**Background**
Supermarkets, stations and factory halls clean their hard floors at night, and can't find staff for it. We want a self-driving floor scrubber-dryer, the smaller machine of a range. It washes the floor, takes the dirty water up again and services itself at our existing station. The maker is a sheet-metal and welding firm that buys in its plastics. Two people do the final assembly.

**Goals**
- 450 mm class scrub path; loose dirt drawn in over at least 700 mm.
- Leave the floor dry, also along shelves and walls.
- Carry 58 litres of clean water.
- Run 2 h at a mean draw of 715 W, on 24 V.
- Travel at 1 m/s or more; climb 6% ramps when not cleaning.
- Notice contact at the nose, and stop short of stairs when driving forward.

**Constraints**
- 300 machines a year.
- Pass a 1,000 mm clear doorway; at most 1,100 mm long and 1,250 mm high when driving.
- Dry mass 128 kg.
- Wet floors, alkaline detergent, 5 to 40 °C.
- IEC 63327, with a stop button that takes power from every motor.
- Station: the machine backs onto two charging contacts, 80 mm apart and 480 mm above the floor. Measured forward from their faces, the fill nozzle stands 468 mm ahead and 822 mm high, on the machine's left as seen from the front. The drain lies 74 mm ahead and 145 mm left of centre.
- A dead machine can be pushed away, and filled and drained by hand.
- Works cost below €12,000; all tooling together below €100,000.

## Design

**Fitting the water over the wheels**

The machine has to hold 58 kg of fresh water, and somewhere to put it after use. I expect about 142 kg dry, so I size the loads for 200 kg.

Tanks side by side would keep the weight low. They need 540 × 322 and 450 × 436 mm of floor, 0.37 m² in all. The chassis top is 601 × 791 mm, or 0.475 m². The battery takes 0.05 and the electronics about 0.06, so nothing is left for the vacuum motor and hoses. I stack the tanks: clean water below and close to the driven axle, recovery above. The price is that 46 kg of water climbs about 0.34 m during work, which raises the full machine's centre of gravity by 46 × 0.34 / 200 = 0.08 m.

The battery stands ahead of the clean tank. Two hours at 715 W is 1,430 Wh. A 67 Ah lithium iron phosphate pack holds 1,715 Wh, and 85% of that gives 2.04 h.

**Scrubbing between a caster and a pivot**

One 450 mm disc would be simplest. But it could only start behind the caster's sweep, 155 mm ahead of the machine's middle, and would then reach 295 mm behind it, into the squeegee's support wheels at 275. Two 250 mm discs fit. Side by side they would leave an unscrubbed line, so I stagger them by 88 mm. Their centres are then 235 mm apart across the machine: the paths overlap by 15 mm and cover 485. The discs themselves pass 0.9 mm apart, so splayed bristles will touch.

The rear disc decides the drive. An inboard gearmotor 90 mm across would start 45 mm ahead of the axle, where the deck comes within 9 mm of the wheel's side plate. Hub motors need no such room. On a 6% ramp with 2% rolling resistance, 200 × 9.81 × 0.08 = 157 N, or 7.8 N·m per 200 mm wheel. The motors give 12 rated and 25 peak, and 1.2 m/s at 115 rpm. Levers behind the tyres hold the brakes open for pushing. The caster is rated for 150 kg, three quarters of the full machine.

The deck hangs on two parallel link frames, which keep it level; sliding guides would run in slurry. It rises 50 mm, with 20 more of travel below the floor line for wear and dips. Raising its 17 kg takes about 260 N, because at the top the leaning actuator moves only 0.64 mm per millimetre of lift. The actuator gives 500 N. Its sprung rod adds 13 kg of pressure when lowered. Each disc then carries 147 N at a mean bristle radius of 0.103 m, so 5.7 N·m covers a friction coefficient of about 0.38. On grippier floors the controller eases the pressure by the motor current.

Two 340 mm side brushes sweep inward. They reach 415 mm from the centreline when raised, and about 400 at work, since their arms swing them inward as they go down. A small actuator lowers each on a hinged arm: roughly 2.3 kg at 135 mm, against a 75 mm lever, needs 41 N of its 150.

**Drying beside a wall**

The squeegee is 820 mm wide. Fixed to the body, its end would lie 441 mm from the point midway between the wheels but 410 from the centreline. Turning away from a wall would push it 31 mm into the wall. So it swings 20 degrees each way about a pivot near the axle, with rollers at its ends, and the wheels' side plates stop it. Two 6002 bearings carry the pivot.

A wire rope lifts the arm, so that it floats when lowered; a rigid actuator would carry it over dips. Even 10 kg at 290 mm needs only 170 N on the rope's 168 mm lever. The beam also rolls 5 degrees to follow the floor, and two knobs in open slots let it break away in a crash.

A 550 W vacuum motor draws the slurry through a 38 mm hose. The recovery tank has 7 mm walls and flutes against 15 kPa of suction. Whether its flat rear wall holds, warm and after years, has to be calculated.

**What 300 a year pays for**

An injection tool for a side cover, 612 × 761 mm, would take most of the tooling money. I form the large covers from 3.5 mm ABS, whose tools are cheap and whose skin is light, and mould only three small trims. The tanks are rotomoulded HDPE. Such tanks scatter in size, so their M6 screws pass 11 mm holes under heavy washers.

The chassis plate is laser-cut and folded S235, 3.04 mm thick; tabs and slots place the side plates and the caster's cheeks for welding. Posts and rails are 25.4 mm square tube with 1.6 mm walls. The recovery tank's 450 N of water rests on two flat bars, 44 × 6.35 mm. Each foot puts 112 N at 70 mm from the bar's screw; at the 11 mm hole that is 112 × 70 / 222 = 35 MPa. Deck and squeegee sit in detergent, so their sheet metal is stainless 304.

Motors, actuators, caster, battery, brushes, sensors, drives and valves are bought.

**Stopping, wiring and service**

The stop button acts through a safety relay, which drops the main contactor; the computer stays awake. A switching strip round the nose and six drop sensors stop the traction drive through the same relay. The front sensors see the floor 630 mm ahead of the caster. At the motors' 1.2 m/s and with 50 ms of delay, the full machine would stop in 0.06 + 1.2² × 200 / (2 × 500) = 0.35 m. That uses peak torque. At rated torque it would be 0.66 m, too late, and at the target mass still 0.62. So the traction drive limits travel to 1.0 m/s, or 95.5 rpm: even at rated torque the full machine then stops on the level in 0.05 + 1.0² × 200 / (2 × 240) = 0.47 m. Down a 6% ramp gravity takes 118 N of the braking force, so the stop there needs peak torque: 0.05 + 1.0² × 200 / (2 × 382) = 0.31 m.

Drives and fuses sit on one bulkhead. The main fuse, logic fuse and fuse block are reached through a screwed service panel; the drives need the front shell off. Wheel leads leave through the hollow axles. Leads and hoses to the deck cross in free spans, and the suction hose hangs in a bow behind the clean tank.

Assembly starts from the welded chassis. Wheels, caster, side brush units and water units go on first, then the squeegee's swivel. The clean tank slides in from the right, seen from the front. Squeegee arm, deck and beam follow from below and behind, then the tested electronics frame, the recovery tank, the vacuum motor and the lid. The battery slides in from the left, and the covers close the machine. Covers and battery come off again without the rest.

**Check against the brief**

- Scrub path 450 class: met, 485 mm. Dirt drawn in over 700: met, about 800 with the side brushes lowered.
- Dry floor, also along walls: to be tested.
- Clean water: just missed. The tank's inside is 58 litres, but the flute across its roof traps about 0.6 of air ahead of the vent, and a second vent is needed there. The recovery tank takes 46 to its level switch, so a full load may need a visit to the drain before the clean water is gone.
- 2 h at 715 W on 24 V: met by calculation, 2.04 h with a new battery, so an aged one will fall short. With vacuum, discs and side brushes at full power it is about 1.2 h. To last 2 h when worn to 80%, the pack would need 82 Ah; the buyer hasn't yet been asked.
- Speed: met, 1.0 m/s as limited for stairs. Ramp: met on torque, 7.8 of 12 N·m; the raised side brushes' front bristles will rub over its foot.
- Doorway: met, about 872 mm with the squeegee raised and fully swung. Length: met, about 963 over the side brushes and the squeegee in that position. Height: met, 1,114.
- Dry mass 128 kg: missed by about 14 kg, to be confirmed on the scales. Before release the steelwork must lose that much, or the mass must be settled with the buyer. Which plates and tubes can be thinner or cut out, and still carry the full machine, has to be worked out part by part: the chassis plate in 1.9 mm sheet would save only about 5 kg.
- Stopping short of stairs: met on torque at its peak, and at 1.0 m/s on the level also at rated torque; to be tested on wet floors and down a ramp. The tyres need 172 N of grip on the level and 290 down the ramp; if a wet floor gives less, the sensors must look further ahead.
- Nose contact, stop circuit and IEC 63327: to be tested. From 1.0 m/s the machine runs on 0.25 m after contact, but the strip is 18 mm thick: the lidars must slow it beforehand.
- Station positions: met, with contacts 80 apart and 480 high, the inlet 468 and the drain 74 ahead of them. The hand drain hose reaches 29 mm behind them and the raised squeegee about 26, so the station's room there must be checked. Pushing, filling and draining by hand: provided for.
- Detergent and temperature: to be tested. Alkali attacks the bare aluminium of brush hubs, swivel housing, pitch block and lid plate, which must become stainless or plastic.
- Works cost and tooling: not costed, which must be done before release. Formed covers, rotomoulded tanks, cut and folded steel and bought drives serve them.

Two more weak spots stay open. The raised side brushes' hubs stand only a few millimetres under the safety strip, so they can't lift higher; clearing a ramp's foot takes a higher strip. The suction hose has an estimated 12 mm to spare at the ends of the squeegee's travel, which the first machine must prove.

The model that follows has the speed limit, but its steelwork is not yet lightened.

design.py (build123d, millimetres) builds the pieces and their assembly, and ends with product, the parts list, where each made piece names the folder of its shop programs. Its other words: bodies: what moves as one, the first standing still; joins: how the copies of a body hold; joints: a tree, each at 0 in the pose drawn; stops: copies that meet at the end of a range; loops: pins that close a linkage; couples: gears, screws, belts and cables; rolls: how it runs on the floor; cables: drawn only; order: each copy with the way it comes from, and how far; show: about six seconds of the product at work; along: threaded on before the wire is fixed; slings: cloth or cord fast to two bodies; carries: the load of its use; yearly: how many are made in a year; spec: the ratings, loads, sizes and flows of such a product; drives: what moves each axis; tools: tool points with their payload. Part 1 of 6:

FILE: design.py
"""Autonomous scrubber-dryer of the 450 class: two side brushes, two scrub discs, a trailing squeegee and two hub-motor wheels."""

import functools
import math

from build123d import *


# ---- Body skin (the front is -y)
WALL = 3.5  # formed ABS covers
SEAM = 0.8  # gap between two covers
BOND = 0.1  # glue line
TAPE, TAPE_GAP = 1.6, 1.3  # foam tape, and the gap that it is pressed into
MOULDED = 2.5  # wall of the moulded trim
COVE = MOULDED / 2  # radius in its inside corners
ISLAND, HOLLOW = 1.07, 0.95  # the hot sheet stays thicker in the side covers' pockets, and thins in the bezel's wings
DRAFT = 2
HALF = 306
FACE_Y, FACE_X = -385, 203  # flat front between the corner facets
SEAM_Y = -282  # where the corner facets meet the sides
BROW_Z, SHOULDER_Z, ROOF_Z, ROOF_X = 972, 966, 1062, 204
ROOF_REAR, REAR_Y, REAR_X, REAR_SEAM_Y = 258, 400, 236, 330
HEM_Z, HEM_LOW, HEM_STEP_Y = 216, 204, -225  # lower edge of the light covers
NOSE_FOOT, NOSE_TOP, NOSE_WING = (52, -372, 983), (22, -347, 1060), (135, SEAM_Y, ROOF_Z)
WING = [(112, FACE_Y, 889), (FACE_X, FACE_Y, 918), (268, -320, 889), (268, -320, 863), (199, FACE_Y, 831), (112, FACE_Y, 857)]
WING_APEX = (180, -318, 876)
BEZEL_WALL, BEZEL_LAP = 2.5, 12
PANEL_X, PANEL_SUNK, PANEL_WINDOW_X = 198, 3, 172
PANEL_TOP, PANEL_BOTTOM, STRIP_BOTTOM, CHIN_Z = 779, 518, 441, 418
PANEL_SCREW_X, PANEL_SCREW_Z = 188, (771, 527)
SHELL_SCREW_Z = (570, 730)
CAMERA_Z, CAMERA_WINDOW = 932, (84, 18)
HOOD_X, HOOD_Z, HOOD_OUT, HOOD_TILT = 62, (800, 852), 15, 30
SPEAKER_X, SPEAKER_Z, SPEAKER_PITCH, SPEAKER_R, SPEAKER_HOLE, RECORDER_D = 103, 481, 4.5, 20, 2.5, 14
SONAR_X, SONAR_Z, SONAR_PITCH, SONAR_D = 259, 481, 24, 16
WAIST_Y, WAIST_X, WAIST_TOP, WAIST_BOTTOM = -370, 172, (414, 437), (342, 358)  # heights at the front and at the side
WAIST_SCREW = (125, 408)
BUMPER_Y, BUMPER_X, BUMPER_CORNER, BUMPER_TOP, BUMPER_BEVEL, BUMPER_DROP = -400, 309, 266, 313, 15, 14
BUMPER_CREST_X, BUMPER_TAB = 206, (110, 124)
GROOVE_X, GROOVE_Z, GROOVE_END = 285, (292, 313, 340, 358), 170  # the lidar slot runs on along each side
POCKET, POCKET_DEPTH = [(45, 905), (305, 905), (305, 630)], 20  # grip pocket in each side
LEDGE_Z, LEDGE_X, LEDGE_Y = 1000, 240, (-190, 197)  # finger groove in each shoulder
LID_X, LID_Y, LID_GAP = 232, (-212, 250), 2
HUMP_X, HUMP_Y, HUMP_H, HANDLE_X, HANDLE_Y, HANDLE_DEPTH = 136, (150, 248), 17, 108, (184, 228), 24
GRIP_X, GRIP_LIP = 95, 16  # the lip in the lid's recess that the fingers hook under
TOP_LIDAR_Y, HEIGHT, PEDESTAL_H = -250, 1114, 20
PEDESTAL = [(22, -346), (66, -320), (66, -244), (44, -219)]
GATE_Y = PEDESTAL[-1][1] - TOP_LIDAR_Y - 0.2  # an upright land along the foot of its rear wall takes the gate, clear of the bonded face
LIGHT_Z, LIGHT_T, CHEEK_T, LIGHT_BACK, LIGHT_MIX = 872, 10, 3, -304, 13
LIGHT_EDGE = [(130, -392), (195, -382), (229, -356)]
INLET_Y, INLET_Z, INLET_HOLE, INLET = -60, 822, 20, (28, 70, 52)  # the lug on one side: how far out, long and high
SKIRT_Y, SKIRT_X, SKIRT_CORNER, SKIRT_Z, SKIRT_CUT = -396, 302, 264, (88, 224), (195, 245, 172)
EDGE_OUT, EDGE_Z, EDGE_END = 18, (83, 100), -315
EDGE_LEAD = (-335, 95)  # y and z of the hole for its lead
DOCK_X, DOCK_Z, DOCK_DEPTH = 90, (400, 560), 14  # recess for the charging block
HINGE_X, HINGE_L, HINGE_D, HINGE_Z, LID_OPEN = 135, 40, 10, 1060.5, 80
HINGE_Y = LID_Y[0] - 1.5
SCREEN, CONSOLE_Y, STOP_X = (190, 112), 332, 150  # the controls on the rear slope
VENT = (235, 845, 50)  # y, z and diameter of the vent in each grip pocket
LID_RIM_Z = 1036
WEBBING, WEBBING_X, WEBBING_Y, WEBBING_LOOP = (15, 1.2), -180, 170, 763  # the strap that stops the lid, its stud, and how low it hangs
ISOLATOR = (150, 700, 30)  # x, z and thread of the battery switch
REAR_SONAR_X, CONTACT_X, CONTACT_Z, CONTACT_HOLE, CONTACT_THREAD, CONTACT_SCREW_R, REAR_SCREW_X = 195, 40, 480, 16, 11, 14, 170
FILLER = (-180, 368, 46)  # x, y and thread of the clean water's hand filler on the rear slope
HOSE_SLOT, HOSE_CLIP_Z, HOSE_CLIP_EAR, HOSE_OUT = (458, 138, 40), 885, 27, 19  # the hand drain hose: z, length and width of its slot in the rear cover, its clip, and how far out it hangs

# ---- Stock and fastenings. Screws that go into metal without a lock nut have a locking patch on their thread
THIN, SHEET, PLATE, THICK, HEAVY, STOUT = 1.52, 1.9, 3.04, 4.76, 6.35, 7.94
BEND_R = {THIN: 2, SHEET: 2.5, PLATE: 4, THICK: 6}
TUBE, TUBE_WALL, TUBE_R, ANGLE = 25.4, 1.6, 3, 38.1
RUBBER, GASKET_T, LID_GASKET_T, BLOCK_T = 3, 16, 11, 10
PAD, PAD_GAP = 6, 4  # sponge over the battery, and the gap that it is pressed into
CLEAR = {3: 3.4, 4: 4.5, 5: 5.5, 6: 6.6, 8: 9}  # clearance holes
PITCH = {3: 0.5, 4: 0.7, 5: 0.8, 6: 1, 8: 1.25}
PILOT, CLINCH_HOLE = {4: 6, 5: 6, 6: 8, 8: 10.5}, {4: 5.4, 5: 6.4}  # holes for weld nuts and for clinch nuts
BOSS_D, BOSS_L, BUMPER_BOSS_D = 12.7, 27.5, 19.05
ACCESS = 9.5  # a screw's head passes this hole, and bears inside the tube
FLOAT_HOLE, HEAVY_WASHER = 11, 3  # a wide hole under an M6 washer to DIN 7349 takes up a rotomoulded tank's scatter and its growth with warm water
TAB, TAB_H, TAB_PLAY = 14, 2.8, 0.2  # tabs and slots locate the welded plates
LEAD_IN = 0.5

# ---- Chassis and frame
DECK_TOP, FLANGE_Z, SKIRT_SCREW_Z, SKIRT_SCREW_Y = 280, 180, 194, (-310, 0, 290)
UNDER = DECK_TOP - PLATE
CHASSIS_X, CHASSIS_Y, CHASSIS_REAR, NOSE_X = SKIRT_X - THIN, SKIRT_Y + THIN, REAR_Y - WALL - BOND, 200
POST_X, POST_Y = HALF - WALL - BOND - BOSS_L - TUBE / 2, (-262, 300)
RAIL_TOP = LEDGE_Z - WALL - BOND - BOSS_L
SHELF_X, SHELF_SCREW_X = 222, 235
RAIL_Z, REAR_RAIL_Z, SHELF_Z, STRAP_Z, STRAP_X = RAIL_TOP - TUBE / 2, 560, 709, (620, 946), 215
POST_SCREW_Z = (420, 800)
SIDE_BOSSES = [*[(POST_Y[0], z) for z in POST_SCREW_Z], (POST_Y[1], POST_SCREW_Z[0]), (230, RAIL_Z - 1)]  # y and z of the side covers' flush screws
TOP_BOSS_X, TOP_BOSS_Y, BUMPER_BOSS_X, BUMPER_BOSS_Y, REAR_SCREW_Z = 259, (-122, 160), (95, 200), -362, 245
MAST_X, MAST_Z, LIDAR_EAR = 165, 1038, 33
HARNESS_X, HARNESS_Y, PORT = 110, -240, (108, 40)  # slots for the cables
BULKHEAD_Y, BULKHEAD_Z = POST_Y[0] - TUBE / 2 - SHEET, (284, 970)
STAY_X, STAY_Z, CEILING_Z, LOW_LIDAR_Y = 168, (548, 752), 352, -330
SENSOR_SCREW = (22, -364)
VISOR = (240, 980, 35, 20)  # half width, z, reach and rise of the bulkhead's top, which leads drips from the roof seam away behind the electronics
GUTTER = (265, (-247, -100), 20)  # half length, y and depth of the tray that roofs the battery
BUFFER_Z = 90  # underside of the tube that backs the safety edge

# ---- Running gear
WHEEL_D, WHEEL_X, WHEEL_W, AXLE_Y, SIDE_PLATE_X, WHEEL_BOLT = 200, 251, 44, 142, 238, 18
WHEEL_PILOT, ARCH, BRAKE_LEVER, BRAKE_RELEASE = 30, (80, 212), (132, 25), 15  # half length and top of the wheel arch; length and rise of the brake's hand lever, and its throw
CROSS_Y, RIB_Y, RIB_PORT = 186, -277, (115, 232)
SIDE_TABS, CHEEK_TABS = (AXLE_Y - 120, AXLE_Y + 110), (-350, -205)
HORN = ((254, 21), (289, 125))  # y and z of the side plates' rear edge, which the squeegee beam meets at full swing, raised, lowered or hanging in a dip
CASTER_Y, CASTER_D, CASTER_H, CASTER_TRAIL, CASTER_BOLT = -240, 100, 130, 35, (30, 40)  # its foot peeps out under the skirt, since the discs leave no room further back
# The front drop sensors look out through the lidar slot at the floor 630 ahead of the caster and 298 to each side. Full, at 1.0 m/s and with 50 ms of delay, it stops in 250, or in 470 at rated torque; down a 6% ramp it needs peak torque and 310
DROP_AHEAD, DROP_DIP, DROP_TOE, DROP_SEAT = (175, -306), 35, 13, 24
DROP_SIDE, DROP_REAR = (283, -90), (215, 236)  # these look straight down: ahead of each tyre, and 94 behind the axle, where reversing at 0.3 m/s needs 32

# ---- Side brushes, placed raised
BRUSH_X, BRUSH_Y, BRUSH_Z, BRUSH_R, BRUSH_H, BRUSH_HUB_R, TUFTS = 245, -325, 15, 170, 60, 72, 36
BRUSH_TILT, BRUSH_PITCH = 3.5, 2.5  # inward when raised, and forward
SIDE_FACE, SIDE_BOLT = 77, 17  # the motor's face above the tufts' tips
SIDE_HINGE, SIDE_RAM_X, SIDE_RAM_Z, SIDE_ARM_Y = (110, 158), 185, (120, 255), RIB_Y - 5  # x and z of the arm's hinge, its actuator's pins, and its front face
SIDE_TOUCH, SIDE_STROKE = 4.4, 10  # the front tips meet the floor at 4.4. At 7 the brush works: it leans 2 degrees outward, and its front and outer tufts are pressed 4 to 6. The rest takes up wear
HINGE_BLOCK, HINGE_SHOULDER = (19.05, 27.7), 30  # carries each side arm and the squeegee beam on a shoulder screw

# ---- Scrub deck, drawn lowered and placed raised
DISC_D, DISC_X, DISC_Y, STAGGER, DECK_LIFT = 250, 117.5, -6, 88, 50
DECK_TRAVEL = 70  # 20 more than the lift, for the bristles' bend, their wear and dips in the floor
DISC_TOP, DISC_LEDGE, HOOD_PLATE_Z, RIM_R, RIM_Z, NIPPLE_Y = 44, 31, 58, 122, 46, 72  # fingers pass between the rim and the disc's ledge, and pull the disc off
GEAR_BOLT, SHAFT_D, HUB_HEX, MAGNET_R, MAGNETS = 37, 15, 46, 37, 3
LINK_L, LINK_Y, LINK_Z, LINK_X, LINK_R = 170, -225, (165, 222), 41, 15
PIVOT_D, PIVOT_L, BUSH_D, PIN_D, FORK_X = 19.05, 90, 12, 10, 46.5
PIN_PLAY, EYE_PLAY = 1.5, 1  # the pins' grips exceed their welded or bent forks by so much
LINK_ANGLE = math.degrees(math.asin(DECK_TRAVEL / 2 / LINK_L))
TOWER_Y = LINK_Y + LINK_L * math.cos(math.radians(LINK_ANGLE))
RAM_TOP, RAM_FOOT, EYE_W, EYE_D = (60, 256), (-45, 77), 16, 8  # y and z of the deck actuator's pins
LUG_H = UNDER - RAM_TOP[1]
RAM_L = math.dist(RAM_TOP, (RAM_FOOT[0], RAM_FOOT[1] + DECK_LIFT))
RAM_STROKE = 60
DECK_SWAY = math.sqrt(LINK_L ** 2 - (DECK_LIFT - DECK_TRAVEL / 2) ** 2) + LINK_Y - TOWER_Y
RAM_TOUCH = math.dist(RAM_TOP, (RAM_FOOT[0] + DECK_SWAY, RAM_FOOT[1])) - RAM_L  # the bristles meet the floor at 40. The deck weighs 17 kg; the sprung rod adds 13, and the controller holds the brush current

# ---- Squeegee, drawn lowered and placed raised
SWIVEL_Y, ARM_Z, FORK_TOP, HOUSING_Z, HOUSING_BOLT_R = 120, 150, 190, 198, 30
SQUEEGEE_LIFT, SQUEEGEE_SWING, SQUEEGEE_ROLL = 12, 20, 5  # each wing follows the floor by 35 up or down
PITCH_BLOCK, PITCH_Y, PITCH_SCREWS, PITCH_SETTING, HEIGHT_SETTING = (25.4, 38.1), 305, 12, 1.7, 5  # slots set the blades' pitch by 4 degrees and their press by 5 either way
BLADE_R, BLADE_REAR, BLADE_X, BLADE_H, CHANNEL, BEAM_X, BEAM_Z, WALL_Z = 850, 409, (385, 410), 48, 22, 375, 55, 18
BLADE_PRESS, BEAM_W = 3, 56  # the blades reach 3 below the carriage wheels, and bend over on the floor
SCALLOP_X, SCALLOP_D, SCALLOP_DEPTH = 235, 160, 6  # in the beam's front edge: they clear the tyres at full swing
STRAP_SCREWS, STRAP_SCREW_Z, STRAP_PITCH = 7, 34, 8.3  # the blade screws: count, height and degrees between them
ARC_Y = BLADE_REAR - BLADE_R
REAR_WALL_R = BLADE_R - RUBBER - THICK
FRONT_WALL_R = REAR_WALL_R - CHANNEL - THICK
BEAM_R, BEAM_TOP = REAR_WALL_R - CHANNEL / 2, BEAM_Z + THICK
ROLLER_X, ROLLER_D, ROLLER_Z, ROLLER_W, ROLLER_POST_D = 365, 80, 88, 12, 15.875
ROLLER_EDGE, CARRIAGE_EDGE, WHEEL_FACE, WHEEL_BORE = 4, 2, ROLLER_W - 0.4, 8.2
ROPE_BAR = (9.525, 2 * LINK_X + 8)
KNOB_X, CARRIAGE_Y, CARRIAGE_D, SPIGOT_D, SPIGOT_LEAN, ROPE_Y, ROPE_Z = 105, 300, 50, 38.1, 15, 288, 104
ROPE_STROKE = (ROPE_Y - SWIVEL_Y) * math.sin(math.radians(SQUEEGEE_LIFT)) + (ARM_Z - ROPE_Z) * (1 - math.cos(math.radians(SQUEEGEE_LIFT)))  # to the floor; beyond it the rope is slack, and the arm floats and swings
ROPE_TRAVEL = 50

# ---- Tanks and battery
CLEAN_WALL, DIRTY_WALL = 6, 7  # the recovery tank bears 15 kPa of suction
TANK_R, TANK_EDGE, TANK_FOOT, FLUTE_R = 40, 30, 12, 40
CLEAN_FLUTES, DIRTY_FLUTES = (10, (-110, 0, 110)), (6, (-75, 75))  # depth, and x
BAY = (64, 22, 38)  # half widths and depth of the recess in the recovery tank's front, for the detergent bottle's neck
CLEAN = (270, (-52, 270), (DECK_TOP + TANK_FOOT, 674))  # half width, y and z: 58 litres, with 10 or more of room all round
DIRTY = (225, (-198, 238), (SHELF_Z + HEAVY + TANK_FOOT, 1048))  # 46 litres up to the level switch
CLEAN_FEET, DIRTY_FEET = (215, (5, 205)), (165, (-130, 135))
BEARER_X, BEARER_Y, BEARER_W = (55, 165), (-18, 185), 30  # rubber strips carry the clean tank's floor
MOUTH, MOUTH_R, LID_GASKET = (150, (-92, 120)), 20, (16, 2)  # the gasket's edges lie so far outside the mouth
VACUUM, VACUUM_BOLT, SUCTION, DIRTY_LEVEL = (70, 858), 62, (-95, 985), (-30, 993)  # x and z on the recovery tank's rear wall, and half the pitch of the motor's screws
DRAIN, INLET_LIP = (-145, 188), 1008  # x and y of the drain in its floor, and the height at which the slurry comes in
OUTLET, OVERFLOW, FILL, HAND_FILL = (165, 212), (55, 222), (-170, 620), (FILLER[0], 615)  # on the clean tank: x and y in floor and roof, x and z in the front and rear walls
EXHAUST_X, EXHAUST_D, EXHAUST_HOLE = 195, 40, 50  # the muffler's tail pipe ends flush with the rear cover, and moves with the tank's wall
BOTTLE_X = 85
BATTERY = (165, (-215, -65), 250)
WATER_X, WATER_Y, WATER_EAR = 225, (-128, -205), 34  # pump and valve under the chassis
STRAINER, STRAINER_PORT = (OUTLET[0], 345), 45  # its cock and bowl hang below the rear cover, where a hand reaches them
DRAIN_VALVE, HOSE_Y = (DRAIN[0], 334), 348
HOSE_BOW = (125, 475)  # x and z of the suction hose's slack
FEED_BARB, DISC_BARB, DOSE_BARB = 9, 5.5, 4.5  # for hoses of 8, 5 and 4 mm bore

UNITS = {"Computer": (-78, 720, 140, 110, 55), "Traction drive": (-78, 482, 140, 90, 35), "Left brush drive": (-224, 680, 56, 90, 30), "Right brush drive": (224, 680, 56, 90, 30),
         "Safety relay": (-118, 592, 82, 70, 60), "Converter": (1, 826, 60, 70, 30), "Logic fuse": (88, 592, 34, 70, 26), "Main fuse": (132, 592, 34, 70, 34), "Contactor": (45, 482, 58, 70, 50),
         "Router": (-84, 830, 90, 50, 22), "Vacuum drive": (86, 830, 90, 50, 22), "Fuse block": (-5, 592, 130, 70, 30), "Charge relay": (120, 482, 58, 70, 36)}
SOCKETS = {"Computer": ["supply", "screen", "left speaker", "network", "recorder", "upper camera", "lower camera", "right speaker", "CAN"],
           "Traction drive": ["left wheel", "enable", "CAN in", "CAN out", "supply", "right wheel"],
           "Left brush drive": ["CAN in", "CAN out", "supply", "motor"], "Right brush drive": ["motor", "supply", "CAN in", "CAN out"], "Vacuum drive": ["CAN in", "CAN out", "supply", "motor"],
           "Safety relay": [*[f"drop {k}" for k in range(1, 7)], "left edge", "right edge", "enable", "coil", "supply", "status", "stop button", "key"],
           "Converter": ["router", "computer", "safety", "return", "feed"], "Router": ["supply", "top lidar", "low lidar", "network", "antenna"],
           "Logic fuse": ["feed", "converter", "board"], "Main fuse": ["charger", "battery", "isolator"], "Contactor": ["load", "coil", "logic", "live"], "Charge relay": ["CAN in", "CAN out", "dock", "battery"],
           "Fuse block": ["traction", "left brush", "battery return", "dock return", "logic return", "vacuum", "board", "right brush", "feed"]}  # keyed, and all different in size or coding
SOCKET, SOCKET_PITCH = (10, 11, 6), (13, 16)
EAR, EAR_T = 7, 3
BOARD, BOARD_AT, BOARD_HOLES, BOARD_T, STANDOFF = (150, 110), (82, 720), (70, 50), 1.6, 10
OUTPUTS = ["fill valve", "drain valve", "dosing pump", "left side brush", "left side lift", "deck lift", "squeegee lift", "right side lift", "right side brush", "water valve", "water pump", "supply"]  # plugs along the board's lower edge
INPUTS = ["logic", "light", "left sonar", "left rear sonar", "clean level", "stop relay", "dirty level", "right rear sonar", "right sonar", "CAN in", "CAN out"]  # and along its upper edge
PLUG_PITCH, PLUG_Y = 11, 45
LED_STRIP, LED_PLUG = (300, LIGHT_T + 2 * CHEEK_T), -135


# ---- Modelling helpers
def turned(angle):
    return math.tan(math.radians(angle))


def facet(point, normal):
    return Plane(origin=point, z_dir=normal)


def through(a, b, c, inside):
    """The plane through three corners that faces away from a point inside."""
    a, b, c = Vector(a), Vector(b), Vector(c)
    normal = (b - a).cross(c - a)
    return facet(a, normal if normal.dot(a - Vector(inside)) > 0 else -normal)


def both(*planes):
    """Each facet and its twin on the other side."""
    return [facet((s * p.origin.X, p.origin.Y, p.origin.Z), (s * p.z_dir.X, p.z_dir.Y, p.z_dir.Z)) for p in planes for s in (1, -1)]


def symmetric(points):
    """An outline from its right half."""
    return [*points, *[(-x, *rest) for x, *rest in reversed(points) if x]]


def faceted(planes, inset=0.0):
    """The convex body behind all the planes, each moved in by inset."""
    with BuildPart() as body:
        with Locations((0, 0, 600)):
            Box(900, 1100, 1300)
        for plane in planes:
            split(bisect_by=plane.offset(-inset), keep=Keep.BOTTOM)
    return body.part


def brick(x, y, z, mode=Mode.ADD):
    """A box between two values on each axis; one number stands for plus and minus."""
    spans = [v if isinstance(v, (tuple, list)) else (-v, v) for v in (x, y, z)]
    with Locations([tuple(sum(s) / 2 for s in spans)]):
        Box(*(abs(s[1] - s[0]) for s in spans), mode=mode)


def rod(start, way, d, length, mode=Mode.ADD):
    with Locations(facet(start, way)):
        Cylinder(d / 2, length, align=(Align.CENTER, Align.CENTER, Align.MIN), mode=mode)


def drill(points, way, d, depth):
    for point in points:
        rod(point, way, d, depth, Mode.SUBTRACT)


def countersink(points, way):
    """For ISO 10642 M4; way points out of the work."""
    with Locations([facet(point, way) for point in points]):
        CounterSinkHole(CLEAR[4] / 2, 4.5, 6, 90)


def outline(points, radius=0.0):
    """A polygon; a third number at a corner, or radius, rounds it."""
    with BuildSketch() as sketch:
        with BuildLine():
            Polyline([p[:2] for p in points], close=True)
        make_face()
        for p in points:
            if r := (p[2] if len(p) > 2 else radius):
                fillet(sketch.vertices().sort_by_distance((*p[:2], 0))[0], r)
    return sketch.sketch if sketch.face().normal_at().Z > 0 else Sketch([-sketch.face()])


def window(u, v, radius=0.0):
    (u0, u1), (v0, v1) = (s if isinstance(s, (tuple, list)) else (-s, s) for s in (u, v))
    return outline([(u0, v0), (u1, v0), (u1, v1), (u0, v1)], radius)


def obround(at, length, width, angle=0):
    with BuildSketch() as sketch:
        with Locations(at):
            SlotOverall(length, width, rotation=angle)
    return sketch.sketch


def prism(sketch, axis, start, end, mode=Mode.ADD):
    """Extrudes a sketch along x (drawn in y, z), y (drawn in x, z) or z (drawn in x, y)."""
    plane = {"x": Plane.YZ.offset(start), "y": Plane.XZ.offset(-start), "z": Plane.XY.offset(start)}[axis]
    extrude([plane * face for face in sketch.faces()], amount=end - start, dir=[float(axis == a) for a in "xyz"], mode=mode)


def lathe(points, mode=Mode.ADD):
    """Revolves a half section (radius, z) about z."""
    revolve(Plane.XZ * outline(points).face(), Axis.Z, mode=mode)


def shell(form, wall=WALL):
    """A formed skin: the body that form(depth) gives, less the same one wall further in."""
    add(form(0))
    add(form(wall), mode=Mode.SUBTRACT)


def pocket(planes, depth, radius=0.0):
    """Sinks the convex body behind the planes into a form, with rounded edges."""
    body = faceted(planes, radius).solid()
    add(body.offset_3d([], radius + depth) if radius + depth else body, mode=Mode.SUBTRACT)


def folded(points, t, radius=None):
    """The section of a bent sheet. The points follow one face; the metal lies to their left."""
    corners = [Vector(*p) for p in points]
    left = [Vector(0, 0, 1).cross((b - a).normalized()) for a, b in zip(corners, corners[1:])]
    near, far, radius = [], [], radius or BEND_R[t]
    for corner, before, after in zip(corners, [left[0], *left], [*left, left[-1]]):
        turn, other = before.cross(after).Z, corner + (before + after) * (t / (1 + before.dot(after)))
        radii = (0, 0) if abs(turn) < 1e-6 else (radius + t, radius) if turn > 0 else (radius, radius + t)
        near.append((corner.X, corner.Y, radii[0]))
        far.append((other.X, other.Y, radii[1]))
    return outline(near + far[::-1])


def pairs(x, *rest):
    """A point and its twin on the other side, the left one first."""
    return [(s * x, *rest) for s in (-1, 1)]


def tab(middle, edge, way=1):
    """Four corners that put a tab on an edge of an outline, which runs toward lower values when the tab points up."""
    return [(middle + way * u * TAB / 2, edge + way * v * TAB_H) for u, v in ((1, 0), (1, 1), (-1, 1), (-1, 0))]


def tab_slots(points, t, low, high):
    """For the tabs of upright plates that run along y."""
    for x, y in points:
        brick((x - (t + TAB_PLAY) / 2, x + (t + TAB_PLAY) / 2), (y - TAB / 2 - TAB_PLAY, y + TAB / 2 + TAB_PLAY), (low, high), Mode.SUBTRACT)


def ring(radius, count, z, start=0):
    return [(radius * math.cos(a), radius * math.sin(a), z) for a in (math.radians(start + 360 * k / count) for k in range(count))]


def hexagon(flats, z0, z1, mode=Mode.ADD):
    prism(outline([p[:2] for p in ring(flats / math.sqrt(3), 6, 0)]), "z", z0, z1, mode)


X, Y, Z = Vector(1, 0, 0), Vector(0, 1, 0), Vector(0, 0, 1)


# ---- Skin: each form is the outside of one cover at a depth under its surface, with run-off beyond the trim line
CENTRE = (0, 0, 700)
CORNER = facet((FACE_X, FACE_Y, 0), (1, -1, 0))
SHOULDER_NORMAL = Vector(ROOF_Z - SHOULDER_Z, 0, HALF - ROOF_X).normalized()
SHOULDER = facet((HALF, SEAM_Y, SHOULDER_Z), SHOULDER_NORMAL)
ROOF = facet((0, 0, ROOF_Z), (0, 0, 1))
CONSOLE = through((0, ROOF_REAR, ROOF_Z), (1, ROOF_REAR, ROOF_Z), (0, REAR_Y, SHOULDER_Z), CENTRE)
RUN_OFF = turned(30)


def on_corner(side, z):
    """The place of a sonar on a front corner facet: z points out, x up."""
    return Plane((side * SONAR_X, FACE_Y + SONAR_X - FACE_X, z), x_dir=(0, 0, 1), z_dir=(side, -1, 0))


def on_console(x, y=CONSOLE_Y):
    z = ROOF_Z - (y - ROOF_REAR) * (ROOF_Z - SHOULDER_Z) / (REAR_Y - ROOF_REAR)
    return Plane((x, y, z), x_dir=(1, 0, 0), z_dir=CONSOLE.z_dir)


def eyes(plane, rise=2):
    return [plane.from_local_coords((s * SONAR_PITCH / 2, 0, rise)) for s in (-1, 1)]


@functools.cache
def front_form(depth):
    brow = through((0, FACE_Y, BROW_Z), (1, FACE_Y, BROW_Z), (0, SEAM_Y, ROOF_Z), CENTRE)
    shoulder = facet(SHOULDER.origin, SHOULDER_NORMAL + Vector(0, -turned(DRAFT + 1), 0))
    back = facet((0, SEAM_Y + 10 + depth, 0), (0, 1, 0))
    nose_top = facet((0, SEAM_Y, ROOF_Z), (0, -turned(DRAFT), 1))
    inside = (0, SEAM_Y, BROW_Z)
    with BuildPart() as form:
        add(faceted([facet((0, FACE_Y, 0), (0, -1, 0)), brow, back, nose_top, facet((0, FACE_Y, WAIST_TOP[0] - 12), (0, -RUN_OFF, -1)), *both(CORNER, shoulder)], depth))
        add(faceted([through(NOSE_FOOT, (0, *NOSE_FOOT[1:]), NOSE_TOP, inside), nose_top, back, facet((0, 0, SHOULDER_Z - depth), (0, 0, -1)),
                     *both(through(NOSE_FOOT, NOSE_TOP, NOSE_WING, inside), facet((FACE_X - 30, 0, 0), (1, 0, 0)))], depth))
        add(faceted([facet((0, FACE_Y + PANEL_SUNK, 0), (0, 1, 0)), facet((0, FACE_Y + PANEL_SUNK, WING[0][2] - 15), (0, 1, 1))], -depth), mode=Mode.SUBTRACT)
    return form.part


def wing_outline(grow=0.0, radius=3.5):
    with BuildSketch() as sketch:
        add(outline(symmetric([(x, z) for x, _, z in WING])))
        if grow:
            offset(amount=grow, kind=Kind.INTERSECTION)
        fillet(sketch.vertices(), radius)
    return sketch.sketch


def front_cuts():
    """What the router takes out of the front shell, seen from the front."""
    below = [(PANEL_X + 2.5, STRIP_BOTTOM + 6, 4), (PANEL_X + 2.5, WAIST_TOP[0], 4), (HALF + 10, WAIST_TOP[1] + 2), (HALF + 10, WAIST_TOP[0] - 10)]
    with BuildSketch() as cuts:
        add(outline(symmetric(below)))
        add(window(PANEL_WINDOW_X - 8, (PANEL_SCREW_Z[1] + 12, PANEL_SCREW_Z[0] - 14), 10))
        add(window(HOOD_X + 1.5, (HOOD_Z[0] - 1.5, WING[5][2] + 5), 3.5))
        add(wing_outline())
        add(obround((0, CAMERA_Z), *CAMERA_WINDOW))
        with Locations(pairs(SPEAKER_X, SPEAKER_Z)):
            Circle(SPEAKER_R + 3)
    return cuts.sketch


PANEL_SCREWS = [(s * PANEL_SCREW_X, z) for z in PANEL_SCREW_Z for s in (-1, 1)] + [(0, PANEL_SCREW_Z[0])]
SHELL_SCREWS = [(s * (PANEL_SCREW_X - 3), z) for z in SHELL_SCREW_Z for s in (-1, 1)]
SUNK_Y = FACE_Y + PANEL_SUNK


def make_front_shell():
    with BuildPart() as part:
        shell(front_form)
        brick(HALF + 20, (FACE_Y - 1, SEAM_Y - SEAM), (WAIST_TOP[0], HEIGHT), Mode.INTERSECT)
        prism(front_cuts(), "y", FACE_Y - 1, SEAM_Y, Mode.SUBTRACT)
        drill([(x, FACE_Y, z) for x, z in PANEL_SCREWS], (0, 1, 0), 4.5, 10)
        drill([(0, FACE_Y, SPEAKER_Z)], Y, RECORDER_D + 1, 10)
        countersink([(x, SUNK_Y, z) for x, z in SHELL_SCREWS], -Y)
        for side in (-1, 1):
            plane = on_corner(side, SONAR_Z)
            drill(eyes(plane), -plane.z_dir, SONAR_D + 0.5, 8)
    return part.part


@functools.cache
def bezel_form(depth):
    behind = WALL + BOND + depth
    with BuildPart() as form:
        add(faceted([facet((0, SUNK_Y, 0), (0, -1, 0)), facet((0, SEAM_Y + behind, 0), (0, 1, 0)), *both(CORNER, facet((FACE_X + PANEL_SUNK, SUNK_Y + 1, 0), (turned(22.5), -1, 0))),
                     facet((0, FACE_Y, WING[1][2] + 2 * BEZEL_LAP), (0, -RUN_OFF, 1)), facet((0, FACE_Y, WING[4][2] - 2 * BEZEL_LAP), (0, -RUN_OFF, -1))], behind))
        for side in (-1, 1):
            rim, apex = [(side * x, y, z) for x, y, z in WING], (side * WING_APEX[0], *WING_APEX[1:])
            inside = (apex[0], FACE_Y, apex[2])
            pocket([through(a, b, apex, inside) for a, b in zip(rim, rim[1:] + rim[:1])], HOLLOW * depth)
    return form.part


def light_slot():
    return window(LIGHT_EDGE[-1][0] + 4, (LIGHT_Z - CHEEK_T - 0.7, LIGHT_Z + LIGHT_T + CHEEK_T + 0.7), 3.5)


def bezel_outline():
    with BuildSketch() as sketch:
        add(wing_outline(BEZEL_LAP))
        add(window(HOOD_X + 12, (HOOD_Z[0], WING[5][2] - 1), 3.5), mode=Mode.SUBTRACT)
    return sketch.sketch


def make_wing_bezel():
    with BuildPart() as part:
        shell(bezel_form, BEZEL_WALL)
        prism(bezel_outline(), "y", FACE_Y, SEAM_Y, Mode.INTERSECT)
        prism(light_slot(), "y", FACE_Y, SEAM_Y, Mode.SUBTRACT)
    return part.part


@functools.cache
def waist_form(depth):
    bevel = through((FACE_X, FACE_Y, WAIST_BOTTOM[0] + 8), (HALF, SEAM_Y, WAIST_BOTTOM[1] + 8), (FACE_X - 8, FACE_Y + 8, WAIST_BOTTOM[0] - 4), (0, 0, WAIST_TOP[0]))
    with BuildPart() as form:
        add(faceted([facet((0, FACE_Y, 0), (0, -1, 0)), facet((0, SEAM_Y + 10 + depth, 0), (0, 1, 0)), *both(CORNER, bevel),
                     facet((0, FACE_Y, STRIP_BOTTOM + 10), (0, -RUN_OFF, 1)), facet((0, FACE_Y, WAIST_BOTTOM[0] - 14), (0, -RUN_OFF, -1))], depth))
        add(faceted([facet((0, WAIST_Y, 0), (0, 1, 0)), *both(through((WAIST_X, WAIST_Y, 0), (WAIST_X, WAIST_Y, 1), (PANEL_X, FACE_Y, 0), (0, FACE_Y, 0)))], -depth), mode=Mode.SUBTRACT)
    return form.part


def waist_outline():
    top = [(PANEL_X + 1, STRIP_BOTTOM - 2), (PANEL_X + 1, WAIST_TOP[0] - SEAM, 3.5), (HALF + 10, WAIST_TOP[1] + 2 - SEAM)]
    half = [*top, (HALF + 10, WAIST_BOTTOM[1]), (FACE_X - 8, WAIST_BOTTOM[0])]
    return outline(symmetric(half))


def make_waist_band():
    with BuildPart() as part:
        shell(waist_form)
        prism(waist_outline(), "y", FACE_Y - 1, SEAM_Y - SEAM, Mode.INTERSECT)
        drill([(s * WAIST_SCREW[0], FACE_Y, WAIST_SCREW[1]) for s in (-1, 1)], (0, 1, 0), 4.5, 25)
    return part.part


@functools.cache
def bumper_form(depth):
    inside, crest = (0, SEAM_Y, HEM_Z), BUMPER_TOP - 3
    a, b = (BUMPER_CREST_X, BUMPER_Y, crest - BUMPER_BEVEL + 3), (BUMPER_CORNER, BUMPER_Y, crest - BUMPER_BEVEL + 3 - BUMPER_DROP)
    c, d = (BUMPER_CREST_X, BUMPER_Y + BUMPER_BEVEL, crest + 3), (BUMPER_CORNER + 12, BUMPER_Y + BUMPER_BEVEL, crest + 2 - BUMPER_DROP)
    body = faceted([facet((0, BUMPER_Y, 0), (0, -1, 0)), facet((0, SEAM_Y + 10 + depth, 0), (0, 1, 0)), facet((0, BUMPER_Y, HEM_LOW - 10), (0, -RUN_OFF, -1)),
                    facet((0, c[1], crest), (0, -turned(DRAFT), 1)), facet(a, (0, -1, 1)),
                    *both(facet((BUMPER_X, SEAM_Y, 0), (1, -turned(DRAFT), 0)), facet((BUMPER_CORNER, BUMPER_Y, 0), (1, -1, 0)), through(a, b, c, inside),
                          through((c[0], c[1], crest), d, (GROOVE_X - 10, SEAM_Y, BUMPER_TOP + 1), inside),
                          facet((BUMPER_X, SEAM_Y, GROOVE_Z[0]), (1, -0.1, 1)))], 2 * depth)
    return body.solid().offset_3d([], depth) if depth else body  # the inside corners fill to the radius of one wall


def bumper_cuts():
    with BuildSketch() as cuts:
        for s in (-1, 1):
            add(outline([(s * (2 * BUMPER_TAB[0] - BUMPER_TAB[1]), 2 * HEM_LOW - HEM_Z), (s * BUMPER_TAB[1], HEM_Z, 8), (s * (BUMPER_X + 10), HEM_Z), (s * (BUMPER_X + 10), 2 * HEM_LOW - HEM_Z)]))
    return cuts.sketch


def make_bumper_cover():
    with BuildPart() as part:
        shell(bumper_form)
        brick(HALF + 20, (BUMPER_Y - 1, SEAM_Y - SEAM), (HEM_LOW, GROOVE_Z[2]), Mode.INTERSECT)
        prism(bumper_cuts(), "y", BUMPER_Y - 1, SEAM_Y, Mode.SUBTRACT)
    return part.part


@functools.cache
def side_form(depth):
    low, floor, ceiling, high = GROOVE_Z
    with BuildPart() as form:
        add(faceted([facet((HALF, 0, 0), (1, 0, 0)), facet((HALF - 34 - depth, 0, 0), (-1, 0, 0)), facet((HALF, SEAM_Y - 10, 0), (RUN_OFF, -1, 0)), facet((HALF, REAR_SEAM_Y + 10, 0), (RUN_OFF, 1, 0)),
                     facet((HALF, 0, HEM_LOW - 10), (RUN_OFF, 0, -1)), facet((HALF, 0, SHOULDER_Z + 10), (RUN_OFF, 0, 1))], depth))
        inside = (HALF, 0, floor)
        pocket([facet((GROOVE_X, 0, 0), (-1, 0, 0)), through((HALF, 0, low), (HALF, 1, low), (GROOVE_X, 0, floor), inside), through((HALF, 0, high), (HALF, 1, high), (GROOVE_X, 0, ceiling), inside),
                through((HALF, GROOVE_END, high), (HALF, GROOVE_END - 44, low), (GROOVE_X, GROOVE_END - 60, floor), inside)], ISLAND * depth, 5)
        middle = [sum(p[k] for p in POCKET) / 3 for k in (0, 1)]
        walls = [through((HALF, *a), (HALF, *b), (HALF - 3 * POCKET_DEPTH, *middle), (HALF, *middle)) for a, b in zip(POCKET, POCKET[1:] + POCKET[:1])]
        pocket([facet((HALF - POCKET_DEPTH, 0, 0), (-1, 0, 0)), *walls], ISLAND * depth, 5)
    return form.part


def side_cuts():
    with BuildSketch() as cuts:
        add(outline([(SEAM_Y - 6, HEM_LOW - 6), (HEM_STEP_Y + 21, HEM_LOW - 6), (HEM_STEP_Y, HEM_Z, 8), (SEAM_Y - 6, HEM_Z)]))
        with Locations(VENT[:2]):
            Circle(VENT[2] / 2 + 0.25)
    return cuts.sketch


def make_right_cover():
    with BuildPart() as part:
        shell(side_form)
        brick((HALF - 30, HALF + 1), (SEAM_Y, REAR_SEAM_Y), (HEM_LOW, SHOULDER_Z - SEAM), Mode.INTERSECT)
        prism(side_cuts(), "x", HALF - 40, HALF + 1, Mode.SUBTRACT)
        countersink([(HALF, y, z) for y, z in SIDE_BOSSES], X)
    return part.part


def make_left_cover():
    with BuildPart() as part:
        add(mirror(make_right_cover(), Plane.YZ, mode=Mode.PRIVATE))
        drill([(-HALF - 1, INLET_Y, INLET_Z)], X, INLET_HOLE, 8)
    return part.part


@functools.cache
def rear_form(depth):
    floor = REAR_Y - DOCK_DEPTH
    with BuildPart() as form:
        add(faceted([facet((0, REAR_Y, 0), (0, 1, 0)), facet((0, REAR_SEAM_Y - 10 - depth, 0), (0, -1, 0)), *both(facet((REAR_X, REAR_Y, 0), (1, 1, 0))),
                     facet((0, REAR_Y, HEM_LOW - 10), (0, RUN_OFF, -1)), facet((0, REAR_Y, SHOULDER_Z + 10), (0, RUN_OFF, 1))], depth))
        pocket([facet((0, floor, 0), (0, -1, 0)), facet((0, floor, DOCK_Z[0]), (0, -1, -RUN_OFF)), facet((0, floor, DOCK_Z[1]), (0, -1, RUN_OFF)), *both(facet((DOCK_X, floor, 0), (RUN_OFF, -1, 0)))], depth, 12)
    return form.part


def on_rear(x):
    return Plane((x, REAR_Y, SONAR_Z), x_dir=(0, 0, 1), z_dir=(0, 1, 0))


REAR_SCREWS = [p for z in (REAR_SCREW_Z, *STRAP_Z) for p in pairs(REAR_SCREW_X, REAR_Y, z)]
CONTACT_SCREWS = [(x, z + s * CONTACT_SCREW_R) for x, z in pairs(CONTACT_X, CONTACT_Z) for s in (-1, 1)]
CLIP_SCREWS = [(DRAIN[0] + s * HOSE_CLIP_EAR, HOSE_CLIP_Z) for s in (-1, 1)]


def hose_slot():
    return obround((DRAIN[0], HOSE_SLOT[0]), *HOSE_SLOT[1:], 90)


def make_rear_cover():
    with BuildPart() as part:
        shell(rear_form)
        brick(HALF + 20, (REAR_SEAM_Y + SEAM, REAR_Y + 1), (HEM_LOW, SHOULDER_Z - SEAM), Mode.INTERSECT)
        for side in (-1, 1):
            drill(eyes(on_rear(side * REAR_SONAR_X)), (0, -1, 0), SONAR_D + 0.5, 8)
            drill([(side * CONTACT_X, REAR_Y, CONTACT_Z)], (0, -1, 0), CONTACT_HOLE, 25)
        drill([(x, REAR_Y, z) for x, z in CONTACT_SCREWS + CLIP_SCREWS], -Y, CLEAR[4], 25)
        prism(hose_slot(), "y", REAR_Y - 8, REAR_Y, Mode.SUBTRACT)
        drill([(EXHAUST_X, REAR_Y, VACUUM[1])], -Y, EXHAUST_HOLE, 8)
        drill(REAR_SCREWS, -Y, CLEAR[5], 8)
        drill([(ISOLATOR[0], REAR_Y, ISOLATOR[1])], -Y, ISOLATOR[2] + 0.5, 8)
    return part.part


@functools.cache
def top_form(depth):
    with BuildPart() as form:
        add(faceted([ROOF, CONSOLE, facet((0, 0, SHOULDER_Z - 10 - depth), (0, 0, -1)), facet((0, SEAM_Y - 10, ROOF_Z), (0, -1, RUN_OFF)),
                     *both(SHOULDER, facet((REAR_X, REAR_Y, SHOULDER_Z), (1, 1, 0.5)))], depth))
        for s in (-1, 1):
            pocket([facet((0, 0, LEDGE_Z), (0, 0, -1)), facet((s * LEDGE_X, 0, LEDGE_Z), (-s, 0, -0.15)),
                    facet((0, LEDGE_Y[0], LEDGE_Z), (0, -1, -RUN_OFF)), facet((0, LEDGE_Y[1], LEDGE_Z), (0, 1, -RUN_OFF))], depth, 5)
    return form.part


def hinge_notches():
    """Room for the hinge barrels, in the lid and in the top cover."""
    with BuildSketch() as sketch:
        for x, y in pairs(HINGE_X, HINGE_Y):
            add(window((x - HINGE_L / 2 - 5, x + HINGE_L / 2 + 5), (y - 6.5, y + 6.5), 3.5))
    return sketch.sketch


def top_cuts():
    with BuildSketch() as cuts:
        add(window(LID_X + LID_GAP, (LID_Y[0] - 2 * LID_GAP, LID_Y[1] + LID_GAP), 4))
        add(hinge_notches())
        add(window(29, (TOP_LIDAR_Y - 27.5, TOP_LIDAR_Y + 27.5), 3.5))
    return cuts.sketch


CONSOLE_HOLES = [(-STOP_X, 22.5), (0, 24), (STOP_X - 22, 16.5), (STOP_X + 14, 6.5)]  # stop button, screen lead, key switch, antenna

TOP_SCREWS = [p for y in TOP_BOSS_Y for p in pairs(TOP_BOSS_X, y, LEDGE_Z)]


def make_top_cover():
    with BuildPart() as part:
        shell(top_form)
        brick(HALF + 20, (SEAM_Y, REAR_Y + 10), (SHOULDER_Z, HEIGHT), Mode.INTERSECT)
        prism(top_cuts(), "z", LEDGE_Z + 1, HEIGHT, Mode.SUBTRACT)
        for x, d in CONSOLE_HOLES:
            drill([on_console(x).offset(1).origin], -CONSOLE.z_dir, d, 7)
        drill([on_console(*FILLER[:2]).offset(1).origin], -CONSOLE.z_dir, FILLER[2] + 0.5, 7)
        countersink(TOP_SCREWS, Z)
    return part.part


@functools.cache
def lid_form(depth):
    top = ROOF_Z + HUMP_H
    with BuildPart() as form:
        add(faceted([ROOF, facet((0, 0, LEDGE_Z - depth), (0, 0, -1)), facet((0, LID_Y[0] - 10, ROOF_Z), (0, -1, RUN_OFF)), facet((0, LID_Y[1] + 10, ROOF_Z), (0, 1, RUN_OFF)), *both(SHOULDER)], depth))
        add(faceted([facet((0, 0, top), (0, 0, 1)), facet((0, 0, ROOF_Z - 8 - depth), (0, 0, -1)), facet((0, HUMP_Y[0], ROOF_Z), (0, -0.7, 1)), facet((0, HUMP_Y[1], ROOF_Z), (0, 1, RUN_OFF)),
                     *both(facet((HUMP_X, 0, ROOF_Z), (1, 0, 1)))], depth))
        pocket([facet((0, 0, top - HANDLE_DEPTH), (0, 0, -1)), facet((0, HANDLE_Y[0], top), (0, -1, -0.2)), facet((0, HANDLE_Y[1], top), (0, 1, -0.2)), *both(facet((HANDLE_X, 0, top), (1, 0, -0.2)))], depth, 6)
    return form.part


def make_lid():
    with BuildPart() as part:
        shell(lid_form)
        brick(HALF, LID_Y, (LID_RIM_Z, HEIGHT), Mode.INTERSECT)
        prism(hinge_notches(), "z", LID_RIM_Z, HEIGHT, Mode.SUBTRACT)
    return part.part


def make_lid_grip():
    """Bonded to the rear wall of the lid's recess, flush with its top."""
    top = ROOF_Z + HUMP_H
    wall = lambda z: HANDLE_Y[1] - 0.2 * (top - z) - BOND
    low, high = top - HANDLE_DEPTH + 6, top - 0.5
    with BuildPart() as part:
        prism(folded([(wall(low), low), (wall(high), high), (wall(high) - GRIP_LIP, high)], SHEET), "x", -GRIP_X, GRIP_X)
    return part.part


# ---- Panels and trim
def make_service_panel():
    with BuildPart() as part:
        prism(window(PANEL_X - SEAM, (PANEL_BOTTOM + SEAM, PANEL_TOP), 2), "y", SUNK_Y - SHEET, SUNK_Y)
        drill([(x, FACE_Y, z) for x, z in PANEL_SCREWS], Y, CLEAR[4], 5)
    return part.part


def make_camera_panel():
    edge = PANEL_X - SEAM
    with BuildPart() as part:
        prism(outline(symmetric([(edge, PANEL_TOP + SEAM), (edge, WING[4][2]), (WING[5][0], WING[5][2]), (HOOD_X + 0.5, WING[5][2]), (HOOD_X + 0.5, HOOD_Z[0] - 0.5)])), "y", SUNK_Y - BOND - SHEET, SUNK_Y - BOND)
    return part.part


def speaker_holes(x):
    """A round patch of holes on a hexagonal grid."""
    grid = [(i + j / 2, j * math.sqrt(3) / 2) for i in range(-8, 9) for j in range(-8, 9)]
    return [(x + u * SPEAKER_PITCH, SPEAKER_Z + v * SPEAKER_PITCH) for u, v in grid if math.hypot(u, v) * SPEAKER_PITCH <= SPEAKER_R]


def make_speaker_strip():
    face, edge = SUNK_Y - BOND - SHEET, PANEL_X - SEAM
    with BuildPart() as part:
        prism(folded([(face, PANEL_BOTTOM), (face, STRIP_BOTTOM), (WAIST_Y - 2.5, CHIN_Z)], SHEET), "x", -edge, edge)
        chin = Plane((0, face, STRIP_BOTTOM), x_dir=X, z_dir=X.cross(Vector(0, face - WAIST_Y + 2.5, STRIP_BOTTOM - CHIN_Z)))
        for s in (-1, 1):
            brick((s * (edge - 8), s * (edge + 1)), (FACE_Y - 1, WAIST_Y), (CHIN_Z - 5, STRIP_BOTTOM + 3), Mode.SUBTRACT)
            extrude(chin * outline([(s * (edge + 1), -3), (s * (edge - 8), -3), (s * (WAIST_X - 8), -30), (s * (edge + 1), -30)]).face(), 4, both=True, mode=Mode.SUBTRACT)
        with BuildSketch() as holes:
            with Locations(speaker_holes(-SPEAKER_X) + speaker_holes(SPEAKER_X)):
                Circle(SPEAKER_HOLE / 2)
            with Locations((0, SPEAKER_Z)):
                Circle(RECORDER_D / 2 + 0.25)
        prism(holes.sketch, "y", FACE_Y, SUNK_Y, Mode.SUBTRACT)
    return part.part


def light_outline(back, setback=0.0):
    (x0, y0), (x1, y1), (x2, y2) = LIGHT_EDGE
    half = [(x0, y0 + setback, 250), (x1, y1 + setback, 60), (x2, y2 + setback, 2), (x2, LIGHT_BACK - 22 + setback), (LED_STRIP[0] / 2, back)]
    return outline(symmetric(half))


def light_plate(t, back, setback):
    with BuildPart() as part:
        prism(light_outline(back, setback), "z", 0, t)
        drill(pairs(*SENSOR_SCREW, 0), Z, max(CLEAR[4], 0.8 * t), t)
    return part.part


def make_light_bar():
    return light_plate(LIGHT_T, LIGHT_BACK - LIGHT_MIX, 0)


def make_light_cheek():
    """Shades the light bar above and below, and stands the LED strip off its rear edge, so that the light mixes."""
    return light_plate(CHEEK_T, LIGHT_BACK, 2)


def make_led_strip():
    with BuildPart() as part:
        brick(LED_STRIP[0] / 2, LED_STRIP[1] / 2, (0, BOARD_T))
    return part.part


LOW_CAMERA = Plane((0, FACE_Y - 3, 822), x_dir=X, z_dir=(0, -1, -turned(HOOD_TILT)))  # z looks out and down


INSIDE_Y = SUNK_Y + WALL + BOND
HOOD_BACK = INSIDE_Y + MOULDED


def hood_body(profile, inset):
    """A side view, narrowed by the cheeks' draft."""
    with BuildPart() as body:
        prism(outline(profile), "x", -HOOD_X, HOOD_X)
        for cheek in both(through((HOOD_X, HOOD_BACK, 0), (HOOD_X, HOOD_BACK, 1), (HOOD_X - 5, FACE_Y - HOOD_OUT, 0), CENTRE)):
            split(bisect_by=cheek.offset(-inset), keep=Keep.BOTTOM)
    return body.part


def on_hood(up, depth=0.0):
    return tuple(LOW_CAMERA.from_local_coords((0, up, -depth)))[1:]


def hood_form():
    """A visor over the lower camera, with a lip under it, on a flange."""
    low, high = HOOD_Z
    with BuildPart() as form:
        add(hood_body([(HOOD_BACK, low - 0.3), (SUNK_Y - 2, low), (SUNK_Y - 2, low + 2), (*on_hood(-19), COVE), (*on_hood(11), COVE), (FACE_Y - HOOD_OUT, on_hood(11)[1] + 1), (SUNK_Y - 2, high), (HOOD_BACK, high + 0.3)], 0))
        brick(HOOD_X + 10, (INSIDE_Y, HOOD_BACK), (low - 10, high - 12))
        root = form.edges().filter_by(Plane.XZ).filter_by_position(Axis.Y, INSIDE_Y - BOND, INSIDE_Y + BOND)
        fillet(root.filter_by_position(Axis.X, -HOOD_X, HOOD_X).filter_by_position(Axis.Z, low - 1, high), COVE)
    return form.part

def make_camera_hood():
    """Its flange is bonded behind the front shell."""
    high = HOOD_Z[1] - MOULDED
    with BuildPart() as hollow:
        add(hood_body([on_hood(-21, MOULDED), on_hood(15, MOULDED), (SUNK_Y - 1, high), (HOOD_BACK + 1, high + 0.3)], MOULDED))
        fillet(hollow.edges().filter_by_position(Axis.Y, FACE_Y - HOOD_OUT, HOOD_BACK), COVE)
    with BuildPart() as part:
        add(hood_form())
        add(hollow.part, mode=Mode.SUBTRACT)
        extrude(Plane.XZ.offset(-HOOD_BACK) * obround((0, LOW_CAMERA.origin.Z + 0.6), CAMERA_WINDOW[0] + 3, CAMERA_WINDOW[1] - 0.5).face(), HOOD_BACK - FACE_Y + HOOD_OUT, taper=1, mode=Mode.SUBTRACT)
    return part.part


def pedestal_form(depth):
    rim = [(x, y - TOP_LIDAR_Y) for x, y in symmetric(PEDESTAL)]
    slopes = [facet((*a, 0), Vector(b[1] - a[1], a[0] - b[0]).normalized() + Z * (0.1 if a[1] == b[1] > 0 else 0.45)) for a, b in zip(rim, rim[1:] + rim[:1])]
    with BuildPart() as form:
        add(faceted([facet((0, 0, -depth), -Z), facet((0, 0, PEDESTAL_H - BOND), Z), *slopes], depth))
        if depth:
            fillet(form.edges().filter_by_position(Axis.Z, 1, PEDESTAL_H), COVE)
        split(bisect_by=facet((0, GATE_Y, 0), Y), keep=Keep.BOTTOM)
    return form.part


def make_pedestal():
    """The faceted cap round the top lidar; it is centred on the lidar and bonded once the top cover is screwed down."""
    with BuildPart() as part:
        shell(pedestal_form, MOULDED)
        lathe([(0, 0), (24.5, 0), (24, PEDESTAL_H), (0, PEDESTAL_H)], Mode.SUBTRACT)
    return part.part


def inlet_form(depth):
    """The lug with the funnel for the station's fill nozzle; z points out of the side cover, x along it."""
    out, length, high = INLET
    with BuildPart() as form:
        with BuildSketch():
            RectangleRounded(length - 2 * depth, high + 6 - 2 * depth, 8 - depth)
        extrude(amount=1.5)
        extrude(form.faces().sort_by(Axis.Z)[-1], out - depth - 1.5, taper=10)
        fillet(form.faces().sort_by(Axis.Z)[-1].edges(), max(3 - depth, COVE))
        lathe([(0, 0), (5.8 + depth, 0), (6 + depth, 14 - depth / 3), (15 + 1.2 * depth, out), (0, out)], Mode.SUBTRACT)
        if depth:
            fillet(form.faces().sort_by(Axis.Z)[-1].inner_wires()[0].edges(), COVE)
    return form.part


def make_water_inlet():
    with BuildPart() as part:
        shell(inlet_form, MOULDED)
        lathe([(5.8, 0), (5.8 + MOULDED, 0), (8, -12), (7.85, -INLET[0] + 0.5), (7.35, -INLET[0]), (5.4, -INLET[0])])
    return part.part


def skirt_half():
    low, high = SKIRT_Z
    with BuildPart() as part:
        prism(folded([(1.5, SKIRT_Y), (SKIRT_CORNER, SKIRT_Y), (SKIRT_X, SKIRT_Y + SKIRT_X - SKIRT_CORNER), (SKIRT_X, REAR_SEAM_Y - 5)], THIN), "z", low, high)
        prism(outline([(SKIRT_CUT[0] - 6, low - 10), (SKIRT_CUT[1], SKIRT_CUT[2], 15), (REAR_Y, SKIRT_CUT[2]), (REAR_Y, low - 10)]), "x", SKIRT_X - 5, HALF, Mode.SUBTRACT)
        drill([(HALF, y, SKIRT_SCREW_Z) for y in SKIRT_SCREW_Y], -X, CLEAR[5], 10)
        drill([(HALF, *EDGE_LEAD)], -X, 5.5, 10)
        drill([(0, SKIRT_Y, SKIRT_SCREW_Z)], Y, CLEAR[5], THIN)
    return part.part


def make_right_skirt():
    return skirt_half()


def make_left_skirt():
    with BuildPart() as part:
        add(mirror(skirt_half(), Plane.YZ, mode=Mode.PRIVATE))
    return part.part


LID_STUDS = [(s * HINGE_X + dx, LID_Y[0] + 22) for s in (-1, 1) for dx in (-12, 12)] + [(WEBBING_X, WEBBING_Y)]


def make_lid_plate():
    """Shuts the recovery tank; the ear carries the strap."""
    with BuildPart() as part:
        prism(window(MOUTH[0] + 22, (LID_Y[0] + 8, HUMP_Y[0] - 10), 8), "z", 0, PLATE)
        prism(window((WEBBING_X - 12, -HUMP_X - 6), (WEBBING_Y - 80, WEBBING_Y + 12), 8), "z", 0, PLATE)
        drill([(*p, 0) for p in LID_STUDS], Z, 4, PLATE)
    return part.part


def make_lid_gasket():
    """A hollow sponge section, squeezed 33% between the lid plate and the recovery tank. Drawn solid"""
    half, (front, rear) = MOUTH
    with BuildPart() as part:
        for grow, mode in zip(LID_GASKET, (Mode.ADD, Mode.SUBTRACT)):
            prism(window(half + grow, (front - grow, rear + grow), MOUTH_R + grow), "z", -LID_GASKET_T, 0, mode)
    return part.part


def make_cover_boss():
    """Welded on the frame at z = 0; a cover is screwed on its other end from outside."""
    with BuildPart() as part:
        rod((0, 0, 0), Z, BOSS_D, BOSS_L)
        tapped(4, BOSS_L, 11, -1)
    return part.part


BUMPER_BOSS_L = BUMPER_TOP - 3 + (BUMPER_BOSS_Y - BUMPER_Y - BUMPER_BEVEL) * turned(DRAFT) - WALL - TAPE_GAP - DECK_TOP


def make_bumper_boss():
    """Mitred to the draft of the bumper cover's top, and stuck under it with foam tape."""
    with BuildPart() as part:
        rod((0, 0, 0), Z, BUMPER_BOSS_D, BUMPER_BOSS_L + 2)
        split(bisect_by=facet((0, 0, BUMPER_BOSS_L), (0, -turned(DRAFT), 1)), keep=Keep.BOTTOM)
        tapped(5, 0, 17, 1)
    return part.part
